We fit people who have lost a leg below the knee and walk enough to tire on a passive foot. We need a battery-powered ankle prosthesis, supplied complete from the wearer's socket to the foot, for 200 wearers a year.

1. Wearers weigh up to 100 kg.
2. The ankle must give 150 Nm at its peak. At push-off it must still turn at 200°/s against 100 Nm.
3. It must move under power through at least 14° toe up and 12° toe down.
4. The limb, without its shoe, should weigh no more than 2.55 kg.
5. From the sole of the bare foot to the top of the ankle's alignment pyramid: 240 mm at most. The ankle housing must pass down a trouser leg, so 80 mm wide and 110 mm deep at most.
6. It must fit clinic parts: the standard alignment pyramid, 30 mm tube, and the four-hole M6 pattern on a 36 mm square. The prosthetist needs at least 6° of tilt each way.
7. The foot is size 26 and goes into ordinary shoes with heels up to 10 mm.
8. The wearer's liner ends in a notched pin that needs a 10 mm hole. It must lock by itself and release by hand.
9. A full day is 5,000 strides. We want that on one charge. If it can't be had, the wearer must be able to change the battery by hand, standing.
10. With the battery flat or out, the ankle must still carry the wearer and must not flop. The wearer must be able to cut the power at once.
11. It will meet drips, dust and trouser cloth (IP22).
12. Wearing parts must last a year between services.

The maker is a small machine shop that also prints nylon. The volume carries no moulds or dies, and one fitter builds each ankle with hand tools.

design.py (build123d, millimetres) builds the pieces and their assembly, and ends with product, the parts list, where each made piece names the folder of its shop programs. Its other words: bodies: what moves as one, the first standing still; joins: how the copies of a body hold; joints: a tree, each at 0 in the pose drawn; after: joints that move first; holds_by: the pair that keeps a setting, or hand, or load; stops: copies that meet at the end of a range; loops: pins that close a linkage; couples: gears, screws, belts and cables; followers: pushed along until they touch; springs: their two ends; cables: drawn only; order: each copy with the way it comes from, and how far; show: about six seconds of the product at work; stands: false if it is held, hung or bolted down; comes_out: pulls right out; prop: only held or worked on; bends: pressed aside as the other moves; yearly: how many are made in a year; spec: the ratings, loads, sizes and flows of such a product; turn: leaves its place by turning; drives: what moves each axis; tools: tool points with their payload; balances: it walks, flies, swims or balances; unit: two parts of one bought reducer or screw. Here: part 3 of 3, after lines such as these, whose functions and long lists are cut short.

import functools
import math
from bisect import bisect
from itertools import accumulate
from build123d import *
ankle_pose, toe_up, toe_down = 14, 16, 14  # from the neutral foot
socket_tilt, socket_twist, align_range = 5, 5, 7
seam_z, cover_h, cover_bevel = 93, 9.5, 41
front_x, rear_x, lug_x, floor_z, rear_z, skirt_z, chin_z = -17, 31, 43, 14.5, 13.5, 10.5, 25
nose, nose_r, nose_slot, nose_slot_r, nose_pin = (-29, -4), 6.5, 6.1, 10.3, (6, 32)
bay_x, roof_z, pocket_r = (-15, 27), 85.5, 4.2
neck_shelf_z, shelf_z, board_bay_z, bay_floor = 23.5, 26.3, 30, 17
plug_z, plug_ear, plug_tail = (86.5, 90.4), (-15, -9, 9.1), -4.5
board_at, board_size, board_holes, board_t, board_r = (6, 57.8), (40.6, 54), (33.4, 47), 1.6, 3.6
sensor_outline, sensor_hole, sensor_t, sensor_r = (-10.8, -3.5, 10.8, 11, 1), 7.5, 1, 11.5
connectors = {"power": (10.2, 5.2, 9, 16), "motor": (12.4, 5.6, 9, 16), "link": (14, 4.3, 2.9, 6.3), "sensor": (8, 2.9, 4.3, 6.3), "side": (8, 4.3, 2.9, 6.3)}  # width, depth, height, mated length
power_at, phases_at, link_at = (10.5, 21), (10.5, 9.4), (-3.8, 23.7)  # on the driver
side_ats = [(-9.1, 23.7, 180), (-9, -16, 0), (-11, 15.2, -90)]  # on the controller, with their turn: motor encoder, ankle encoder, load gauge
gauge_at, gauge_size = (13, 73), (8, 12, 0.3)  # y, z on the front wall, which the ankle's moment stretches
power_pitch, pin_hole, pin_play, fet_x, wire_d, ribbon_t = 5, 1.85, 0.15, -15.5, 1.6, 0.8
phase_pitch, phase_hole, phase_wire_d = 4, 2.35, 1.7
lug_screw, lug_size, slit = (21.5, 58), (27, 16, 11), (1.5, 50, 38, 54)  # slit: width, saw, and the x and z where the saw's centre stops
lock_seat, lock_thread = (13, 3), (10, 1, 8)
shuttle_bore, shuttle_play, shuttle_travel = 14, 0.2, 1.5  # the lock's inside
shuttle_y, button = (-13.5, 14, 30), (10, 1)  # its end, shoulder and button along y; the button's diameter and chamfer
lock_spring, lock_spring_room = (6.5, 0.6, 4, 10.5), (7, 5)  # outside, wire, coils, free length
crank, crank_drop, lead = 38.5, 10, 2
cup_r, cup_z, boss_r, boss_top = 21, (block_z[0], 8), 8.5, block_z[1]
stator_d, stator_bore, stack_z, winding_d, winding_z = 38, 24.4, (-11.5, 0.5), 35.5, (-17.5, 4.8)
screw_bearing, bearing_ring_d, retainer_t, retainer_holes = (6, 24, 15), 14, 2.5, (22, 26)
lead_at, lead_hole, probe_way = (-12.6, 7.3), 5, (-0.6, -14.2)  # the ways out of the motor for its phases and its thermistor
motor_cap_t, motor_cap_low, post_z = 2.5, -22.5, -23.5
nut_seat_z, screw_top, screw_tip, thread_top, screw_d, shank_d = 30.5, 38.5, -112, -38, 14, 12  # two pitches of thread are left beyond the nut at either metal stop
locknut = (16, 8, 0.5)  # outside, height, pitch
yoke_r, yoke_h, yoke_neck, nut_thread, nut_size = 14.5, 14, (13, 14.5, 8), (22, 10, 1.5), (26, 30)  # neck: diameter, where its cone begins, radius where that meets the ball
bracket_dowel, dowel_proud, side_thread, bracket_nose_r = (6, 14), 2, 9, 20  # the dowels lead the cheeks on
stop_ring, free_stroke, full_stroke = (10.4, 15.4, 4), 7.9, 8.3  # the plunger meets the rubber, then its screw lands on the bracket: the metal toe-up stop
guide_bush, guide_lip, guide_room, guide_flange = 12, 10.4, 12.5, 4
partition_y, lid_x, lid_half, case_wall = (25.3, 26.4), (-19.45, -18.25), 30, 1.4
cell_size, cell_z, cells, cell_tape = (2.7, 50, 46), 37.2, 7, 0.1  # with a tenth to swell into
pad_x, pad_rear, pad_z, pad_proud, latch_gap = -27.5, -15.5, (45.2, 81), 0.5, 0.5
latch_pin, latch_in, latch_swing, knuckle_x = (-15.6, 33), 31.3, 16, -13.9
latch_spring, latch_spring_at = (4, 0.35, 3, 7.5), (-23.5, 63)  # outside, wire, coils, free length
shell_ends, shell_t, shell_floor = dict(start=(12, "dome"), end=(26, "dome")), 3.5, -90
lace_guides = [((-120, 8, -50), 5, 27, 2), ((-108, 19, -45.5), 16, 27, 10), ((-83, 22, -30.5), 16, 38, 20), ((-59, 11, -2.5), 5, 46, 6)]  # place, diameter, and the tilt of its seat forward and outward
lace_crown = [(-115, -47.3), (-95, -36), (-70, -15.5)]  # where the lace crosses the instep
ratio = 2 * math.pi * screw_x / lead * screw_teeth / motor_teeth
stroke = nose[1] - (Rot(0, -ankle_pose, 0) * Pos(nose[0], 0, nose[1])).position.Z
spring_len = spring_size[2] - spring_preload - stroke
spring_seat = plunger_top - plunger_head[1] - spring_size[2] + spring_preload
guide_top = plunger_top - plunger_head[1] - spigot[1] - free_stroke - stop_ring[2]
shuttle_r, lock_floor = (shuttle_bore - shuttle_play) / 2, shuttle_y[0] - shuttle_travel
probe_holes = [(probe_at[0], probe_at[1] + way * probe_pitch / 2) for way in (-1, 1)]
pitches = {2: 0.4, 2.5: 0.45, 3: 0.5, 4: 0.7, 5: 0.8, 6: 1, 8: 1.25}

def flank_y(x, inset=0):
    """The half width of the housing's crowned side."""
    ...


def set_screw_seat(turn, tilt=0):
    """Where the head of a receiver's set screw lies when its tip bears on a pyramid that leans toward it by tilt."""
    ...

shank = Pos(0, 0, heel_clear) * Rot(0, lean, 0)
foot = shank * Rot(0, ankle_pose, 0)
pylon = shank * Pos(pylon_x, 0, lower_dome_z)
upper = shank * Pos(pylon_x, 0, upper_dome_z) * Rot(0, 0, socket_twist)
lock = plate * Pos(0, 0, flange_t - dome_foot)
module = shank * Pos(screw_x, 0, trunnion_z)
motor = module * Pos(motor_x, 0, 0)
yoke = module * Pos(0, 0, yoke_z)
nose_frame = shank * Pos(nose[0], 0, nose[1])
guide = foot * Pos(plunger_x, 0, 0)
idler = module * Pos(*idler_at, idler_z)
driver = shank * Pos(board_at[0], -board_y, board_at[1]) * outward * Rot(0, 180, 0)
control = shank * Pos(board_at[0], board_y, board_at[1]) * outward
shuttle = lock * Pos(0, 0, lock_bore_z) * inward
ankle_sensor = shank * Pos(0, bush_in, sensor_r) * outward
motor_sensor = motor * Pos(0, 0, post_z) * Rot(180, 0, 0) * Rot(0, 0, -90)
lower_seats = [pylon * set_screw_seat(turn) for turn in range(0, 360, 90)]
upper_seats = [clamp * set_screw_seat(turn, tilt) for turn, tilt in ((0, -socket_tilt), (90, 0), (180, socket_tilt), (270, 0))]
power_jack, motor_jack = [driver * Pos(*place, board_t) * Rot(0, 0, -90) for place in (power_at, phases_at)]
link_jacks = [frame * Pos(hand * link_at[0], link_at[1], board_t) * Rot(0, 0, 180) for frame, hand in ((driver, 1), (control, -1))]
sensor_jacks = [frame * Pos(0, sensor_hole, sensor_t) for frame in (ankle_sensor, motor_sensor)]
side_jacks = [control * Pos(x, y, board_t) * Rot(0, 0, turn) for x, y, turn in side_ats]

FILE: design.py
def at(frame, x=0, y=0, z=0):
    return [round(v, 4) for v in (frame * Pos(x, y, z)).position]


def way(frame, x=0, y=0, z=0):
    return [round(v, 6) for v in ((frame * Pos(x, y, z)).position - frame.position).normalized()]


def copies(name, *numbers):
    """Copies 1 to n, or those listed."""
    return [f"{name}-{k}" for k in (range(1, numbers[0] + 1) if len(numbers) == 1 else numbers)]


def put(names, frame=None, direction=None, travel=40, **words):
    step = {"put": names if isinstance(names, list) else [names], **words}
    return {**step, "from": way(frame, *direction), "travel": travel} if direction else step


def made(name, material, finish, **words):
    return {name: {"folder": name.lower().replace(" ", "_").replace("-", "_"), "material": material, "finish": finish, **words}}


def thread(d, start, end, pitch=None, male=False):
    return {"male": male, "d": d, "pitch": pitch or pitches[d], "from": list(start), "to": list(end)}


def connector(name, bought, grams, finish):
    return {f"{name} {part}": {"bought": bought, "material": "PA6", "finish": finish, "grams": grams} for part in ("header", "plug")}


def adapter(name, grams, threads=()):
    """A prosthetist's catalogue part."""
    return {"bought": f"prosthetic {name}, titanium, ISO 10328, 125 kg", "material": "titanium", "finish": "stainless steel", "grams": grams, "threads": list(threads)}


def receiver_threads():
    return [thread(8, at(set_screw_seat(turn)), at(set_screw_seat(turn), z=-8)) for turn in range(0, 360, 90)]


def hard_pin(d, length):
    return {"bought": f"hardened stainless dowel pin ISO 8734 {d}x{length}", "material": "hardened stainless steel", "finish": "stainless steel", "grams": round(0.0078 * math.pi * d * d / 4 * length, 1)}


def lead_wire(d, colour, *stops):
    """A cable through (body, frame, point, direction)."""
    return {"d": d, "finish": f"{colour} rubber", "through": [[link, at(frame, *point), way(frame, *heading)] for link, frame, point, heading in stops]}


def lace(low, crown, high, hand):
    """One run of the shoe's lace, from a guide over the instep to the next on the other side."""
    points = [Vector(low[0], hand * (low[1] - 2), low[2] + 1.6), Vector(crown[0] - 0.8, 0, crown[1] + 1.2 + 0.3 * hand), Vector(high[0], hand * (2 - high[1]), high[2] + 1.6)]
    return lead_wire(0.9, "grey", *[("foot", foot, point, b - a) for point, a, b in zip(points, points[:1] + points[:2], points[1:] + points[2:])])


alloy, steel = "aluminium 7075-T6", "stainless steel 420"  # hardened, and tempered at 200 C
black, satin = "#26272c anodised aluminium", "aluminium"
X, Y, Z, _X, _Y, _Z = (1, 0, 0), (0, 1, 0), (0, 0, 1), (-1, 0, 0), (0, -1, 0), (0, 0, -1)
across = way(shank, *Y)
motor_name = "frameless brushless motor kit 38x12, 24 V 200 W, 16 mNm/A, 0.23 Nm rated, 0.76 Nm peak, thermistor in the winding"
screw_name = "miniature ball screw 14x2 with long nose-threaded nut 26x40, two circuits of 4.5 turns, wipers and machined end, 7.5 kN dynamic, 18 kN static"
roller_name = "sealed needle track roller NATV6-PP, 6x19x12"
bearing_name = "double-row axial angular contact ball bearing ZKLN0624-2Z, 6x24x15, 6.9 kN dynamic, 8.5 kN static"
shoe_name = "sneaker with dial lacing, size 270"
back_out = 4 * 360
side_tail = (0, connectors["side"][1] / 2 - connectors["side"][3], connectors["side"][2] / 2)
link_x, encoder_x = board_at[0] - link_at[0], board_at[0] + side_ats[0][0]
swing = (-toe_down - ankle_pose, toe_up - ankle_pose)

product = {
    "name": "Powered ankle prosthesis",
    "yearly": 200,
    "pieces": {
        **made("Socket", "PA12", "#1d1e20 paint"),
        **made("Socket anchor", alloy, satin),
        **made("Lock block", alloy, satin),
        **made("Pin lock", steel, "stainless steel"),
        **made("Lock spring", "stainless steel 304", "stainless steel"),
        **made("Ankle pyramid", steel, "stainless steel"),
        **made("Top cover", alloy, black),
        **made("Outer housing", alloy, black),
        **made("Inner housing", alloy, black),
        **made("Rear cover", "PA12", "#2c2d30 paint"),
        **made("Battery case", "PA12", "#484847 paint"),
        **made("Battery lid", "PA12", "#484847 paint"),
        **made("Outer latch", "PA12", "#404141 paint"),
        **made("Inner latch", "PA12", "#404141 paint"),
        **made("Latch spring", "stainless steel 304", "stainless steel"),
        **made("Gasket", "foam", "black rubber"),
        **made("Driver board", "FR4", "green plastic"),
        **made("Control board", "FR4", "green plastic"),
        **made("Encoder board", "FR4", "green plastic"),
        **made("Thermal pad", "silicone", "grey plastic"),
        **made("Motor heat pad", "silicone", "grey plastic"),  # soft thermal gap filler of 6 W/mK, with a polyimide slip film on its faces
        **made("Drive housing", alloy, satin),
        **made("Motor cap", alloy, satin),
        **made("Trunnion pin", steel, "stainless steel"),
        **made("Rotor shaft", "stainless steel 316", "stainless steel"),  # non-magnetic: the encoder's magnet lies in its end
        **made("Motor pulley", alloy, satin),
        **made("Screw pulley", alloy, satin),
        **made("Bearing retainer", alloy, satin),
        **made("Nut yoke", "alloy steel 42CrMo4", "nickel", threads=[thread(nut_thread[0], (0, -yoke_h / 2, 0), (0, yoke_h / 2, 0), nut_thread[2])]),
        **made("Screw guard", "PA12", "#2c2d30 paint"),
        **made("Nut cup", "PA12", "#2c2d30 paint"),
        **made("Toe-down stop", "rubber NBR", "black rubber"),
        **made("Ankle shaft", steel, "stainless steel"),
        **made("Shaft washer", alloy, satin),
        **made("Cheek", alloy, satin),
        **made("Outer cap", "aluminium 6061-T6", satin),
        **made("Inner cap", "aluminium 6061-T6", satin),
        **made("Foot bracket", alloy, satin),
        **made("Spring cap", steel, "stainless steel"),
        **made("Spring guide", alloy, satin),
        **made("Toe-up stop", "rubber NBR", "black rubber"),
        **made("Keel plate", alloy, satin),
        "Socket plate": adapter("four-hole socket adapter with pyramid", 70),
        "Tube clamp": adapter("tube clamp adapter for 30 mm tube", 85, [*receiver_threads(), thread(5, (lug_screw[0], -slit[0] / 2, lug_screw[1]), (lug_screw[0], -lug_size[1] / 2, lug_screw[1]))]),
        "Tube adapter": adapter("short tube adapter 30 mm", 55, receiver_threads()),
        "Lock plug": {"bought": "hexagon socket screw plug M10x1", "material": "stainless steel", "finish": "stainless steel", "grams": 6, "threads": [thread(lock_thread[0], (0, 0, 0), (0, 0, -lock_thread[2]), lock_thread[1], True)]},
        "Lock dowel": {"bought": "ISO2338 2.5x24"},
        "Socket sleeve": {"bought": "aluminium spacer 6.4x10x12", "material": "aluminium", "finish": "aluminium", "grams": 1.5},
        "Socket screw": {"bought": "ISO10642 M6x45", "finish": "stainless steel"},
        "Clamp screw": {"bought": "ISO4762 M5x16", "finish": "stainless steel"},
        "Alignment screw": {"bought": "ISO4026 M8x14", "finish": "stainless steel"},
        "Load gauge": {"bought": "full-bridge foil strain gauge, 1 kohm, 3.3 V", "material": "polyimide", "finish": "orange plastic", "grams": 0.1},
        "Pyramid screw": {"bought": "ISO10642 M5x20", "finish": "stainless steel"},
        "Cap ring": {"bought": "ORING 15x1.5"},
        "Cover dowel": {"bought": "ISO2338 3x8"},
        "Housing dowel": {"bought": "ISO2338 3x8"},
        "Cap dowel": {"bought": "ISO2338 3x8"},
        "Housing screw": {"bought": "ISO4762 M4x25"},
        "Rear cover screw": {"bought": "ISO4762 M3x10"},
        "Ankle bush": {"bought": "PTFE-lined flanged dry bush 12x14x12", "material": "bronze", "finish": "bronze", "grams": 5},
        "Trunnion bush": {"bought": "PTFE-lined flanged dry bush 8x10x9.5", "material": "bronze", "finish": "bronze", "grams": 3},
        "Crank bush": {"bought": "PTFE-lined flanged dry bush 10x12x7", "material": "bronze", "finish": "bronze", "grams": 3},
        "Strut bush": {"bought": "PTFE-lined dry bush 10x12x12", "material": "bronze", "finish": "bronze", "grams": 3},
        "Nose pin": hard_pin(*nose_pin),
        "Roller race": {"bought": roller_name, "material": "hardened steel", "finish": "steel", "grams": 6},
        "Roller": {"bought": roller_name, "material": "hardened steel", "finish": "steel", "grams": 13},
        "Ankle spring": {"bought": "die spring ISO 10243 heavy 32x51, 272 N/mm, shot-peened and powder-coated", "material": "spring steel", "finish": "dark red paint", "grams": 107},
        "Guide screw": {"bought": "ISO10642 M3x6", "finish": "stainless steel"},
        "Keeper screw": {"bought": "ISO4762 M6x12", "finish": "stainless steel"},
        "Keeper washer": {"bought": "ISO7089 M6", "finish": "stainless steel"},
        "Bracket dowel": hard_pin(*bracket_dowel),
        "Latch pin": {"bought": "ISO2338 1.5x32"},
        "Board screw": {"bought": "ISO4762 M2x5"},
        "Encoder screw": {"bought": "ISO4762 M2x5"},
        "Battery plug": {"bought": "4-way keyed blade battery connector, plug, 36 V, 15 A, 30 A peak", "material": "PA6", "finish": "black plastic", "grams": 1.5},
        "Battery socket": {"bought": "4-way keyed blade battery connector, receptacle, 36 V, 15 A, 30 A peak", "material": "PA6", "finish": "black plastic", "grams": 1.5},
        **connector("Power", "XT30U 2-way keyed connector, 15 A, 30 A peak", 1, "yellow plastic"),
        **connector("Motor", "3-way keyed power connector, 2.5 mm multi-finger contacts at 4 mm pitch, 25 A, 50 A peak", 2, "yellow plastic"),
        **connector("Link", "JST SH 12-way connector, side entry", 0.2, "white plastic"),
        **connector("Sensor", "JST SH 6-way connector, top entry", 0.1, "white plastic"),
        **connector("Side", "JST SH 6-way connector, side entry", 0.1, "white plastic"),
        "Vibrator": {"bought": "coin vibration motor 10x3 for reflow, 3.3 V 70 mA", "material": "steel", "finish": "nickel", "grams": 1},
        "Cell": {"bought": "high-rate lithium-polymer pouch cell 275046, 3.7 V 750 mAh, 20 A in pulses", "material": "aluminium", "finish": "aluminium", "grams": 15},
        "Protection board": {"bought": "7S lithium-ion protection board with balancer and thermistor, 25.9 V 15 A, trips at 30 A", "material": "FR4", "finish": "green plastic", "grams": 5},
        "Stator": {"bought": motor_name, "material": "steel", "finish": "copper", "grams": 70},
        "Rotor": {"bought": motor_name, "material": "steel", "finish": "blackened steel", "grams": 19},
        "Lead grommet": {"bought": "push-in rubber grommet, 4 bore for a 5 hole", "material": "rubber", "finish": "black rubber", "grams": 0.1},
        "Motor magnet": {"bought": "diametric encoder magnet 4x2", "material": "neodymium", "finish": "nickel", "grams": 0.2},
        "Ankle magnet": {"bought": "diametric encoder ring magnet 18x12x4", "material": "neodymium", "finish": "nickel", "grams": 4},
        "Motor bearing inner": {"bought": "BEARING 686"},
        "Motor bearing outer": {"bought": "BEARING 686"},
        "Motor cap screw": {"bought": "ISO7380 M2.5x8"},
        "Pulley set screw": {"bought": "ISO4026 M3x5"},
        "Belt": {"bought": "timing belt HTD 135-3M-09", "material": "rubber", "finish": "black rubber", "grams": 3},
        "Idler inner": {"bought": "BEARING 695"},
        "Idler outer": {"bought": "BEARING 695"},
        "Idler spacer": {"bought": "steel spacer ring 5.1x7x1", "material": "steel", "finish": "steel", "grams": 0.14},
        "Idler screw": {"bought": "ISO7380 M5x16"},
        "Idler nut": {"bought": "ISO4035 M5"},
        "Bellows": {"bought": "round rubber bellows for a 14 mm ball screw, 22 outside, 12 to 45 long", "material": "rubber NBR", "finish": "black rubber", "grams": 4},
        "Key": {"bought": "parallel key DIN 6885 A 2x2x8", "material": "steel", "finish": "steel", "grams": 0.2},
        "Locknut": {"bought": "precision locknut ZM06, M6x0.5, 16x8", "material": "steel", "finish": "blackened steel", "grams": 10, "threads": [thread(screw_bearing[0], (0, 0, 0), (0, 0, locknut[1]), locknut[2])]},
        "Ball screw": {"bought": screw_name, "material": "hardened steel", "finish": "steel", "grams": 121, "threads": [thread(screw_bearing[0], (0, 0, nut_seat_z - 0.5), (0, 0, screw_top), locknut[2], True)]},
        "Ball nut": {"bought": screw_name, "material": "hardened steel", "finish": "steel", "grams": 91, "threads": [thread(nut_thread[0], (0, 0, 0), (0, 0, nut_thread[1]), nut_thread[2], True)]},
        "Screw bearing inner": {"bought": bearing_name, "material": "hardened steel", "finish": "steel", "grams": 10},
        "Screw bearing outer": {"bought": bearing_name, "material": "hardened steel", "finish": "steel", "grams": 20},
        "Retainer screw": {"bought": "ISO4762 M3x10"},
        "Shaft screw": {"bought": "ISO10642 M5x12", "finish": "stainless steel"},
        "Cheek screw": {"bought": "ISO7380 M5x12", "finish": "stainless steel"},
        "Keel": {"bought": "low-profile carbon foot keel, size 26, 100 kg", "material": "carbon fibre epoxy", "finish": "black plastic", "grams": 105},
        "Keel bolt": {"bought": "ISO10642 M6x20", "finish": "stainless steel"},
        "Foot shell": {"bought": "cosmetic foot shell, size 26", "material": "foam", "finish": "#d9b38c plastic", "grams": 130},
        "Shoe upper": {"bought": shoe_name, "material": "fabric", "finish": "#a4a6a6 plastic", "grams": 90, "prop": True},
        "Shoe midsole": {"bought": shoe_name, "material": "foam", "finish": "#ecebee plastic", "grams": 150, "prop": True},
        "Shoe outsole": {"bought": shoe_name, "material": "rubber", "finish": "#55565a plastic", "grams": 50, "prop": True},
    },
    "bodies": {
        "shank": ["Outer housing-1", "Inner housing-1", "Ankle pyramid-1", "Load gauge-1", *copies("Pyramid screw", 4), "Top cover-1", *copies("Cover dowel", 2), *copies("Housing dowel", 2), *copies("Housing screw", 3),
                  "Rear cover-1", *copies("Rear cover screw", 4), *copies("Ankle bush", 2), *copies("Trunnion bush", 2), "Nose pin-1", "Roller race-1", "Driver board-1", "Thermal pad-1", "Control board-1", "Vibrator-1", *copies("Board screw", 8),
                  "Encoder board-1", *copies("Encoder screw", 1, 2), "Battery plug-1", "Screw guard-1", "Bellows-1", *copies("Toe-down stop", 2), *copies("Motor heat pad", 2),
                  *[f"{name} {part}-{k}" for name, numbers in (("Power", [1]), ("Motor", [1]), ("Link", [1, 2]), ("Sensor", [1]), ("Side", [1, 2, 3])) for k in numbers for part in ("header", "plug")]],
        "pylon": ["Tube clamp-1", "Clamp screw-1", "Tube adapter-1"],
        "socket": ["Socket-1", "Socket anchor-1", *copies("Socket sleeve", 4), "Lock block-1", "Lock spring-1", "Lock plug-1", "Lock dowel-1", "Socket plate-1", *copies("Socket screw", 4)],
        "shuttle": ["Pin lock-1"],
        **{f"alignment screw {k}": [f"Alignment screw-{k}"] for k in range(1, 9)},
        "battery": ["Battery case-1", "Battery lid-1", "Gasket-1", *copies("Cell", cells), "Protection board-1", "Battery socket-1", *copies("Latch pin", 2), *copies("Latch spring", 2)],
        "outer latch": ["Outer latch-1"],
        "inner latch": ["Inner latch-1"],
        "module": ["Drive housing-1", *copies("Trunnion pin", 2), "Stator-1", *copies("Lead grommet", 2), *copies("Motor bearing outer", 2), "Motor cap-1", *copies("Motor cap screw", 4), "Encoder board-2", *copies("Encoder screw", 3, 4), "Sensor header-2", "Sensor plug-2",
                   "Screw bearing outer-1", "Bearing retainer-1", *copies("Retainer screw", 4), "Belt-1", *copies("Idler inner", 2), *copies("Idler spacer", 2), "Idler screw-1", "Idler nut-1"],
        "idler": copies("Idler outer", 2),
        "rotor": ["Rotor-1", "Rotor shaft-1", "Motor magnet-1", *copies("Motor bearing inner", 2), "Motor pulley-1", "Pulley set screw-1"],
        "spindle": ["Ball screw-1", "Screw bearing inner-1", "Screw pulley-1", "Key-1", "Locknut-1"],
        "nut": ["Nut yoke-1", "Ball nut-1", "Nut cup-1"],
        "foot": [*copies("Cheek", 2), "Ankle shaft-1", "Ankle magnet-1", *copies("Crank bush", 2), *copies("Shaft washer", 2), *copies("Cap ring", 2), *copies("Shaft screw", 2), *copies("Cap dowel", 2), "Outer cap-1", "Inner cap-1", "Foot bracket-1",
                 *copies("Bracket dowel", 4), *copies("Cheek screw", 4), "Spring guide-1", *copies("Guide screw", 2), "Strut bush-1", "Toe-up stop-1",
                 "Keel-1", "Keel plate-1", *copies("Keel bolt", 3), "Foot shell-1", "Shoe upper-1", "Shoe midsole-1", "Shoe outsole-1"],
        "plunger": ["Spring cap-1", "Keeper washer-1", "Keeper screw-1"],
        "roller": ["Roller-1"],
    },
    # Every screw is set with medium threadlocker, and the housing's halves, top cover and rear cover with flange sealant; neither is listed
    # The dry bushes are sold oversize for an H7 bore, and are drawn as fitted; their play comes off the shafts
    "joins": [
        ["Tube clamp-1", "Tube adapter-1", "clamp"],
        ["Lock dowel-1", "Lock block-1", "press"],
        ["Load gauge-1", "Inner housing-1", "glue"], ["Thermal pad-1", "Outer housing-1", "glue"], ["Screw guard-1", "Outer housing-1", "glue"], ["Bellows-1", "Screw guard-1", "glue"],
        ["Motor heat pad-1", "Outer housing-1", "glue"], ["Motor heat pad-2", "Inner housing-1", "glue"],  # heat-conducting, neutral-curing (alkoxy) silicone adhesive, on the film
        ["Toe-down stop-1", "Outer housing-1", "glue"], ["Toe-down stop-2", "Inner housing-1", "glue"], ["Roller race-1", "Nose pin-1", "press"],
        *[[f"{name}-{k}", half, "press"] for name in ("Ankle bush", "Trunnion bush", "Cover dowel") for k, half in ((1, "Outer housing-1"), (2, "Inner housing-1"))],
        *[[name, "Outer housing-1", "press"] for name in (*copies("Housing dowel", 2), "Nose pin-1")],
        *[[name, "Driver board-1", "solder"] for name in ("Power header-1", "Motor header-1", "Link header-1")],
        *[[name, "Control board-1", "solder"] for name in ("Link header-2", *copies("Side header", 3), "Vibrator-1")],
        *[[f"Sensor header-{k}", f"Encoder board-{k}", "solder"] for k in (1, 2)],
        ["Battery lid-1", "Battery case-1", "glue"], ["Gasket-1", "Battery lid-1", "glue"], ["Battery socket-1", "Protection board-1", "solder"],
        *[[name, "Protection board-1", "solder"] for name in copies("Cell", cells)],
        *[[a, b, "glue"] for a, b in zip(copies("Cell", cells), ["Battery lid-1", *copies("Cell", cells)])],  # double-sided tape
        *[[name, "Battery case-1", "glue"] for name in copies("Latch pin", 2)],
        *[[name, "Drive housing-1", "press"] for name in (*copies("Trunnion pin", 2), "Motor bearing outer-2", "Lead grommet-1")], ["Lead grommet-2", "Motor cap-1", "press"],
        ["Stator-1", "Drive housing-1", "glue"], ["Motor bearing outer-1", "Motor cap-1", "press"],
        ["Rotor-1", "Rotor shaft-1", "glue"], ["Motor magnet-1", "Rotor shaft-1", "glue"],
        *[[name, "Rotor shaft-1", "press"] for name in copies("Motor bearing inner", 2)],
        ["Ball nut-1", "Nut yoke-1", "glue"],  # retaining compound in its thread
        ["Nut cup-1", "Ball nut-1", "glue"], ["Ankle magnet-1", "Ankle shaft-1", "glue"],
        *[[f"{name}-{k}", f"Cheek-{k}", "press"] for name in ("Crank bush", "Cap dowel") for k in (1, 2)],
        ["Outer cap-1", "Cap ring-1", "press"], ["Inner cap-1", "Cap ring-2", "press"],  # pushed on and prised off by hand
        *[[name, "Foot bracket-1", "press"] for name in copies("Bracket dowel", 4)],
        ["Strut bush-1", "Spring guide-1", "press"], ["Toe-up stop-1", "Spring guide-1", "glue"],
    ],
    "joints": [
        # Each pyramid tilts 7 degrees about one axis with the other straight; together they share a cone, and it turns only while loose.
        # It is set by backing out one screw and driving in its opposite, not by backing out all four
        {"name": "lower alignment", "type": "ball", "on": "shank", "moves": "pylon", "at": at(pylon), "axis": way(pylon, *Z), "range": {"tilt": [-align_range, align_range], "lean": [-align_range, align_range], "turn": [-align_range, align_range]},
         "after": {f"alignment screw {k}": back_out for k in range(1, 5)}, "holds_by": ["Alignment screw-1", "Ankle pyramid-1"]},
        {"name": "upper alignment", "type": "ball", "on": "pylon", "moves": "socket", "at": at(upper), "axis": way(upper, *Z), "range": {"tilt": [-align_range, align_range], "lean": [socket_tilt - align_range, socket_tilt + align_range], "turn": [-align_range, align_range]},
         "after": {f"alignment screw {k}": 2 * back_out for k in range(5, 9)}, "holds_by": ["Alignment screw-6", "Socket plate-1"]},
        *[{"name": f"alignment screw {k}", "type": "screw", "on": "pylon", "moves": f"alignment screw {k}", "at": at(seat), "axis": way(seat, *Z), "pitch": pitches[8], "range": [0, 11 * 360], "comes_out": True}
          for k, seat in enumerate(lower_seats + upper_seats, 1)],
        {"name": "ankle", "type": "hinge", "on": "shank", "moves": "foot", "at": at(shank), "axis": across, "range": list(swing)},  # the rubber stops begin just outside this; metal lands 1 degree on with the toe up, and 2 to 3 with it down
        {"name": "trunnion", "type": "hinge", "on": "shank", "moves": "module", "at": at(module), "axis": across},
        {"name": "nut travel", "type": "slide", "on": "module", "moves": "nut", "at": at(yoke), "axis": way(module, *Z)},
        {"name": "spindle", "type": "hinge", "on": "module", "moves": "spindle", "at": at(module), "axis": way(module, *Z)},
        {"name": "rotor", "type": "hinge", "on": "module", "moves": "rotor", "at": at(motor), "axis": way(module, *Z)},
        {"name": "idler", "type": "hinge", "on": "module", "moves": "idler", "at": at(idler), "axis": way(module, *Z)},
        {"name": "roller", "type": "hinge", "on": "shank", "moves": "roller", "at": at(nose_frame), "axis": across},
        {"name": "plunger", "type": "slide", "on": "foot", "moves": "plunger", "at": at(guide, z=guide_top - guide_bush / 2), "axis": way(foot, *Z), "range": [round(stroke - free_stroke, 2), round(stroke, 2)]},
        {"name": "lock release", "type": "slide", "on": "socket", "moves": "shuttle", "at": at(shuttle), "axis": way(shuttle, *_Z), "range": [0, shuttle_travel]},
        {"name": "battery", "type": "slide", "on": "shank", "moves": "battery", "at": at(shank, front_x, 0, latch_spring_at[1]), "axis": way(shank, *_X), "range": [0, 22], "comes_out": True,
         "after": {"outer latch": latch_swing, "inner latch": latch_swing}, "holds_by": ["Outer latch-1", "Outer housing-1"]},
        *[{"name": name, "type": "hinge", "on": "battery", "moves": name, "at": at(shank, latch_pin[0], hand * latch_pin[1], latch_spring_at[1]), "axis": way(shank, z=hand), "range": [0, latch_swing]}
          for name, hand in (("outer latch", -1), ("inner latch", 1))],
    ],
    "loops": [{"between": ["nut", "foot"], "at": at(yoke), "axis": across}],
    "followers": [{"joint": "plunger", "between": ["Spring cap-1", "Roller-1"], "toward": 1}],
    "couples": [{"follows": "spindle", "drive": "nut travel", "ratio": -360 / lead, "between": ["Ball screw-1", "Ball nut-1"], "unit": True},
                {"follows": "rotor", "drive": "spindle", "between": ["Motor pulley-1", "Screw pulley-1"], "belt": "Belt-1"}],
    "springs": [{"copy": "Ankle spring-1", "from": ["foot", at(guide, z=spring_seat)], "to": ["plunger", at(guide, z=spring_seat + spring_len)]},
                {"copy": "Lock spring-1", "from": ["socket", at(shuttle, z=lock_floor)], "to": ["shuttle", at(shuttle, z=shuttle_y[0] + lock_spring_room[1])]},
                *[{"copy": f"Latch spring-{k}", "from": ["battery", at(shank, latch_spring_at[0], hand * partition_y[1], latch_spring_at[1])], "to": [name, at(shank, latch_spring_at[0], hand * latch_in, latch_spring_at[1])]}
                  for k, name, hand in ((1, "outer latch", -1), (2, "inner latch", 1))]],
    "bends": [["Bellows-1", "Nut yoke-1"]],  # its lower cuff is bonded to the yoke, which folds it and carries it along with the screw
    "drives": [{"joint": "ankle", "by": ["Stator-1", "Rotor-1"], "rated": round(0.23 * ratio * 0.8), "peak": 150, "speed": 200, "brake": False}],
    "tools": [{"on": "Keel-1", "at": at(foot, -112, 0, shell_floor), "payload_kg": 100}],
    "stops": [*[{"joint": name, "at": 0, "between": [f"{name.capitalize()}-1", "Battery case-1"]} for name in ("outer latch", "inner latch")],
              {"joint": "lock release", "at": 0, "between": ["Pin lock-1", "Lock dowel-1"]}, {"joint": "plunger", "at": round(stroke, 2), "between": ["Keeper washer-1", "Spring guide-1"]}],
    # Rails: the battery gives 25.9 V through its protection board and the blade connector to the driver, which fuses it at 15 A and draws 20 A at most, at push-off. Pulling the battery stops the drive.
    # The driver makes 10 V, 50 mA for its gates and 3.3 V, 300 mA, which the ribbon takes to the controller.
    # Motor: three fine-stranded 18 AWG FEP leads from the driver's bridge, 14 A rated and 45 A at 150 Nm. The controller limits the current by the thermistor in the winding.
    # No friction brake. Three more transistors short the windings unless the controller holds them off: with the battery flat, tripped or out, on a fault, and when braking drives the rail too high.
    # The ankle then yields at about 20 degrees a second under 100 Nm, against the spring from neutral on, and nothing pushes the toe down. The vibrator warns before the battery is flat.
    # Motor encoder, with the thermistor, and ankle encoder: SPI on six-way flat cables to the controller. Load gauge: four-way flat cable to the controller's amplifier.
    "cables": [
        *[lead_wire(wire_d, colour, ("shank", shank, (plug_tail, y, plug_z[0]), _Z), ("shank", power_jack, (pin * power_pitch / 2, 0, connectors["power"][3]), _Z)) for colour, y, pin in (("black", -2.8, -1), ("red", 2.8, 1))],
        *[lead_wire(phase_wire_d, colour, ("shank", motor_jack, (pin * phase_pitch, 0, connectors["motor"][3]), Z), ("shank", shank, (-5.2 + x, 1.2 + y, top), Y),
                    ("module", motor, (lead_at[0] + x, lead_at[1] + y, cup_z[1] + 1), _Z), ("module", motor, (lead_at[0] + x, lead_at[1] + y, winding_z[1]), _Z))
          for colour, pin, x, y, top in (("blue", -1, -0.55, 0.95, 73.5), ("green", 0, 1.1, 0, 71), ("yellow", 1, -0.55, -0.95, 68.5))],
        *[lead_wire(0.6, "white", ("module", motor, (y, probe_way[1], winding_z[0]), _Z), ("module", motor, (y, probe_way[1], post_z - sensor_t), _Z),
                    ("module", motor, (y, (probe_way[1] + x) / 2, post_z - 3.2), Y), ("module", motor, (y, x, post_z - sensor_t), Z)) for x, y in probe_holes],
        lead_wire(ribbon_t, "grey", ("shank", link_jacks[0], side_tail, _Y), *[("shank", shank, (link_x, y, seam_z - 2.5), Y) for y in (-20, 20)], ("shank", link_jacks[1], side_tail, Y)),
        lead_wire(ribbon_t, "grey", ("shank", shank, (bay_x[0] + 0.7, gauge_at[0] + 3, gauge_at[1]), Y), ("shank", shank, (bay_x[0] + 0.9, 20.5, gauge_at[1]), Y), ("shank", side_jacks[2], side_tail, Y)),
        lead_wire(ribbon_t, "grey", ("module", sensor_jacks[1], (0, 0, connectors["sensor"][3]), Z), ("shank", shank, (15.5, 3.5, bay_floor + 1.2), Y), ("shank", shank, (16.3, 11, bay_floor + 1.6), Y), ("shank", shank, (16.3, 16, 23.5), (0, 0.3, 1)),
                  *[("module", motor * Rot(0, 0, turn), (cup_r + 0.8, 0, z), heading) for turn, z, heading in ((70, -21, (0.2, 0.5, 1)), (95, -11, (0, 1, 1)), (118, 4, Z))],
                  ("shank", shank, (encoder_x, 19.3, 80), Z), ("shank", shank, (encoder_x, 19.3, 87.5), Z), ("shank", shank, (encoder_x, 22.1, seam_z - 2.5), Y), ("shank", side_jacks[0], side_tail, Y)),
        lead_wire(ribbon_t, "grey", ("shank", sensor_jacks[0], (0, 0, connectors["sensor"][3]), Z), ("shank", shank, (-0.3, -1.3, 22), Z), ("shank", shank, (-1, 2, neck_shelf_z + 1.5), Y), ("shank", shank, (-2.5, 12, neck_shelf_z + 1.5), Y),
                  *[("shank", shank, (board_at[0] + side_ats[1][0], y, z), (0, 1, 1)) for y, z in ((17, 26.8), (22.5, 32.3))], ("shank", side_jacks[1], side_tail, Y)),
        *[lace(low[0], crown, high[0], hand) for low, crown, high in zip(lace_guides, lace_crown, lace_guides[1:]) for hand in (-1, 1)],
        lead_wire(0.9, "grey", ("foot", foot, (-60, -13, -2.5), (0, -1, -0.15)), ("foot", foot, (-57, -33, -9.5), (0.1, -1, -0.8)), ("foot", foot, (-53, -44, -17), (0.2, -0.6, -1))),
        lead_wire(0.9, "grey", ("foot", foot, (-78, -26, -27), (0.5, -1, 0)), ("foot", foot, (-62, -43, -27), (1, -0.9, 0))),
        lead_wire(0.9, "grey", ("foot", foot, (-68, 8, -11), (-0.3, 0, 1)), ("foot", foot, (-69, 8, 1), (1, 0, 1)), ("foot", foot, (-60, 10, -1), (1, 0, -0.6))),
    ],

    "spec": {"grams": 1400 + 130 + 1020,
             "volts": 25.9, "watts": 200, "mates": [["Socket plate-1", "holes 36"]],
             "ip": 22,  # sealed seams and varnished boards; guard, bellows and nut cup shut the screw in
             "loads": [{"joint": "ankle", "newton_metres": 150}]},
    # Plugs are listed with their boards. Each half is wired while it lies open; the two leads that cross to the inner half are plugged from above, once it is on.
    # The foot is fitted with its toe down, where the roller is clear of the plunger, and the belt with the idler slid out; both are listed as they stand
    # The latches swing aside on their ramps as the battery is pushed home, and the foot shell and shoe stretch over the foot
    # With the top and rear covers off, the belt is tensioned, and it and its large pulley lift out; the boards and the drive module are reached by taking off the inner half.
    "order": [
        {"group": "driver", "steps": [put("Driver board-1"), put(["Power header-1", "Motor header-1", "Link header-1"], driver, Z)]},
        {"group": "controller", "steps": [put("Control board-1"), put(["Link header-2", *copies("Side header", 3), "Vibrator-1"], control, Z)]},
        *[{"group": f"encoder {k}", "steps": [put(f"Encoder board-{k}"), put(f"Sensor header-{k}", frame, Z), put(f"Sensor plug-{k}", frame, Z)]} for k, frame in ((1, ankle_sensor), (2, motor_sensor))],
        {"group": "rotor", "steps": [put("Rotor shaft-1"), put("Rotor-1", motor, Z), put("Motor magnet-1", motor, _Z), put(["Motor bearing inner-1", "Motor bearing outer-1"], motor, _Z), put(["Motor bearing inner-2", "Motor bearing outer-2"], motor, Z)]},
        {"group": "screw", "steps": [put(["Ball screw-1", "Ball nut-1"]), put("Nut yoke-1", yoke, Z, 130), put("Nut cup-1", yoke, _Z), put("Bellows-1", yoke, Z, 130), put("Screw guard-1", yoke, Z, 100)]},
        {"group": "idler", "steps": [put("Idler screw-1"), put("Idler spacer-2", module, _Z), *[put([f"Idler inner-{k}", f"Idler outer-{k}"], module, _Z) for k in (2, 1)], put("Idler spacer-1", module, _Z)]},
        {"group": "module", "steps": [
            put("Drive housing-1"), put("Trunnion pin-1", module, _Y), put("Trunnion pin-2", module, Y), put("Lead grommet-1", motor, Z), put("Stator-1", motor, _Z), put("@rotor", motor, _Z, 60), put("Motor cap-1", motor, _Z), put("Lead grommet-2", motor, _Z), put(copies("Motor cap screw", 4), motor, _Z),
            put("@encoder 2", motor, _Z), put(copies("Encoder screw", 3, 4), motor, _Z), put(["Screw bearing inner-1", "Screw bearing outer-1"], module, Z), put("Bearing retainer-1", module, Z), put(copies("Retainer screw", 4), module, Z),
            put("@screw", module, _Z, 70), put("Key-1", path=[[1.5 * v for v in way(module, *X)], [20 * v for v in way(module, *Z)]]), put("Motor pulley-1", motor, Z), put("Pulley set screw-1", motor, _X, 10), put("Belt-1", module, Z), put("Screw pulley-1", module, Z), put("Locknut-1", module, Z),
            put("@idler", module, Z), put("Idler nut-1", module, _Z, 4)]},
        {"group": "shaft", "steps": [put("Ankle shaft-1"), put("Ankle magnet-1", shank, Y)]},
        {"group": "spring", "steps": [put("Spring guide-1"), put("Strut bush-1", foot, Z), put("Toe-up stop-1", foot, Z), put("Ankle spring-1", foot, Z), put("Spring cap-1", foot, Z), put("Keeper washer-1", foot, _Z), put("Keeper screw-1", foot, _Z)]},
        {"group": "inner half", "steps": [put("Inner housing-1"), put("Ankle bush-2", shank, Y), put("Trunnion bush-2", shank, _Y), put("Motor heat pad-2", shank, _Y), put("Toe-down stop-2", shank, _Z), put("Load gauge-1", shank, X, 10), put("@controller", shank, _Y),
                                          put(copies("Board screw", 5, 6, 7, 8), shank, _Y), put("@encoder 1", shank, _Y), put(copies("Encoder screw", 1, 2), shank, _Y), put("Side plug-2", shank, _Z, 5), put("Side plug-3", shank, _X, 4)]},
        {"group": "outer cheek", "steps": [put("Cheek-1"), put("Crank bush-1", shank, Y), put("Cap dowel-1", shank, _Y)]},
        {"group": "inner cheek", "steps": [put("Cheek-2"), put("Crank bush-2", shank, _Y), put("Cap dowel-2", shank, Y)]},
        *[{"group": f"washer {k}", "steps": [put(f"Shaft washer-{k}"), put(f"Cap ring-{k}", shank, out, 6)]} for k, out in ((1, _Y), (2, Y))],
        {"group": "bracket", "steps": [put("Foot bracket-1"), put(copies("Bracket dowel", 1, 2), shank, _Y), put(copies("Bracket dowel", 3, 4), shank, Y), put("@spring", foot, Z), put(copies("Guide screw", 2), foot, _Z)]},
        {"group": "cells", "steps": [put("Protection board-1"), put("Battery socket-1", shank, Z), *[put(name, shank, _Z) for name in copies("Cell", cells)]]},
        {"group": "battery", "steps": [
            put("Battery case-1"), put("Latch spring-1", shank, _Y), put("Latch spring-2", shank, Y),
            *[put(name, shank, (1, hand, 0), 20, turn={"at": at(shank, pad_x, hand * flank_y(pad_x)), "axis": way(shank, z=hand), "angle": 45}) for name, hand in (("Outer latch-1", -1), ("Inner latch-1", 1))], put(copies("Latch pin", 2), shank, Z, 60),
            put("@cells", shank, X), put("Battery lid-1", shank, X), put("Gasket-1", shank, X)]},
        {"group": "pylon", "steps": [put("Tube adapter-1"), put("Tube clamp-1", shank, Z), put("Clamp screw-1", upper, _Y)]},
        {"group": "lock", "steps": [put("Lock block-1"), put("Lock plug-1", lock, _Y), put("Lock spring-1", lock, Y, 50), put("Pin lock-1", lock, Y, 50), put("Lock dowel-1", lock, _X)]},
        {"group": "socket", "steps": [put("Socket-1"), put(copies("Socket sleeve", 4), lock, _Z), put("Socket anchor-1", lock, Z, 250), put("@lock", lock, _Z), put("Socket plate-1", lock, _Z), put(copies("Socket screw", 4), lock, _Z)]},
        put("Outer housing-1"), put("Ankle bush-1", shank, _Y), put(["Trunnion bush-1", "Nose pin-1", *copies("Housing dowel", 2)], shank, Y), put(["Roller race-1", "Roller-1"], shank, Y), put("Toe-down stop-1", shank, _Z),
        put(["Thermal pad-1", "Motor heat pad-1"], shank, Y), put("@driver", shank, Y), put(copies("Board screw", 4), shank, Y), put(["Power plug-1", "Motor plug-1"], shank, Y),
        put("Battery plug-1", shank, Y), put("@shaft", shank, Y), put("@module", shank, Y, 60), put("@inner half", shank, Y, 50), put(copies("Housing screw", 3), shank, Y),
        put([*copies("Link plug", 2), "Side plug-1"], shank, Z), put(copies("Cover dowel", 2), shank, Z), put("Top cover-1", shank, Z), put("Ankle pyramid-1", shank, Z), put(copies("Pyramid screw", 4), shank, Z),
        put("Rear cover-1", shank, X), put(copies("Rear cover screw", 4), shank, X),
        put("@bracket", foot, _Z), put("@outer cheek", shank, _Y), put("@inner cheek", shank, Y),
        put("@washer 1", shank, _Y), put(["Shaft screw-1", *copies("Cheek screw", 1, 2)], shank, _Y), put("@washer 2", shank, Y), put(["Shaft screw-2", *copies("Cheek screw", 3, 4)], shank, Y),
        put("Outer cap-1", shank, _Y), put("Inner cap-1", shank, Y), put("Keel-1", foot, _Z), put("Keel plate-1", foot, _Z), put(copies("Keel bolt", 3), foot, _Z),
        put("Foot shell-1", foot, _Z, 100), put("@battery", shank, _X),
        put("@pylon", shank, Z), *[put(f"Alignment screw-{k}", seat, Z, 14) for k, seat in enumerate(lower_seats, 1)],
        put("@socket", shank, Z), *[put(f"Alignment screw-{k}", seat, Z, 14) for k, seat in enumerate(upper_seats, 5)],
        put(["Shoe upper-1", "Shoe midsole-1", "Shoe outsole-1"], foot, _Z, 120),
    ],
    "show": [{"move": {"ankle": -9}, "seconds": 0.6}, {"move": {"ankle": swing[1]}, "seconds": 1.2}, {"move": {"ankle": swing[0]}, "seconds": 0.6}, {"move": {"ankle": 0}, "seconds": 0.7},
             {"move": {"ankle": -9}, "seconds": 0.6}, {"move": {"ankle": swing[1]}, "seconds": 1.1}, {"move": {"ankle": swing[0]}, "seconds": 0.6}, {"move": {"ankle": 0}, "seconds": 0.7}],
    "stands": False,
    "balances": True,
}
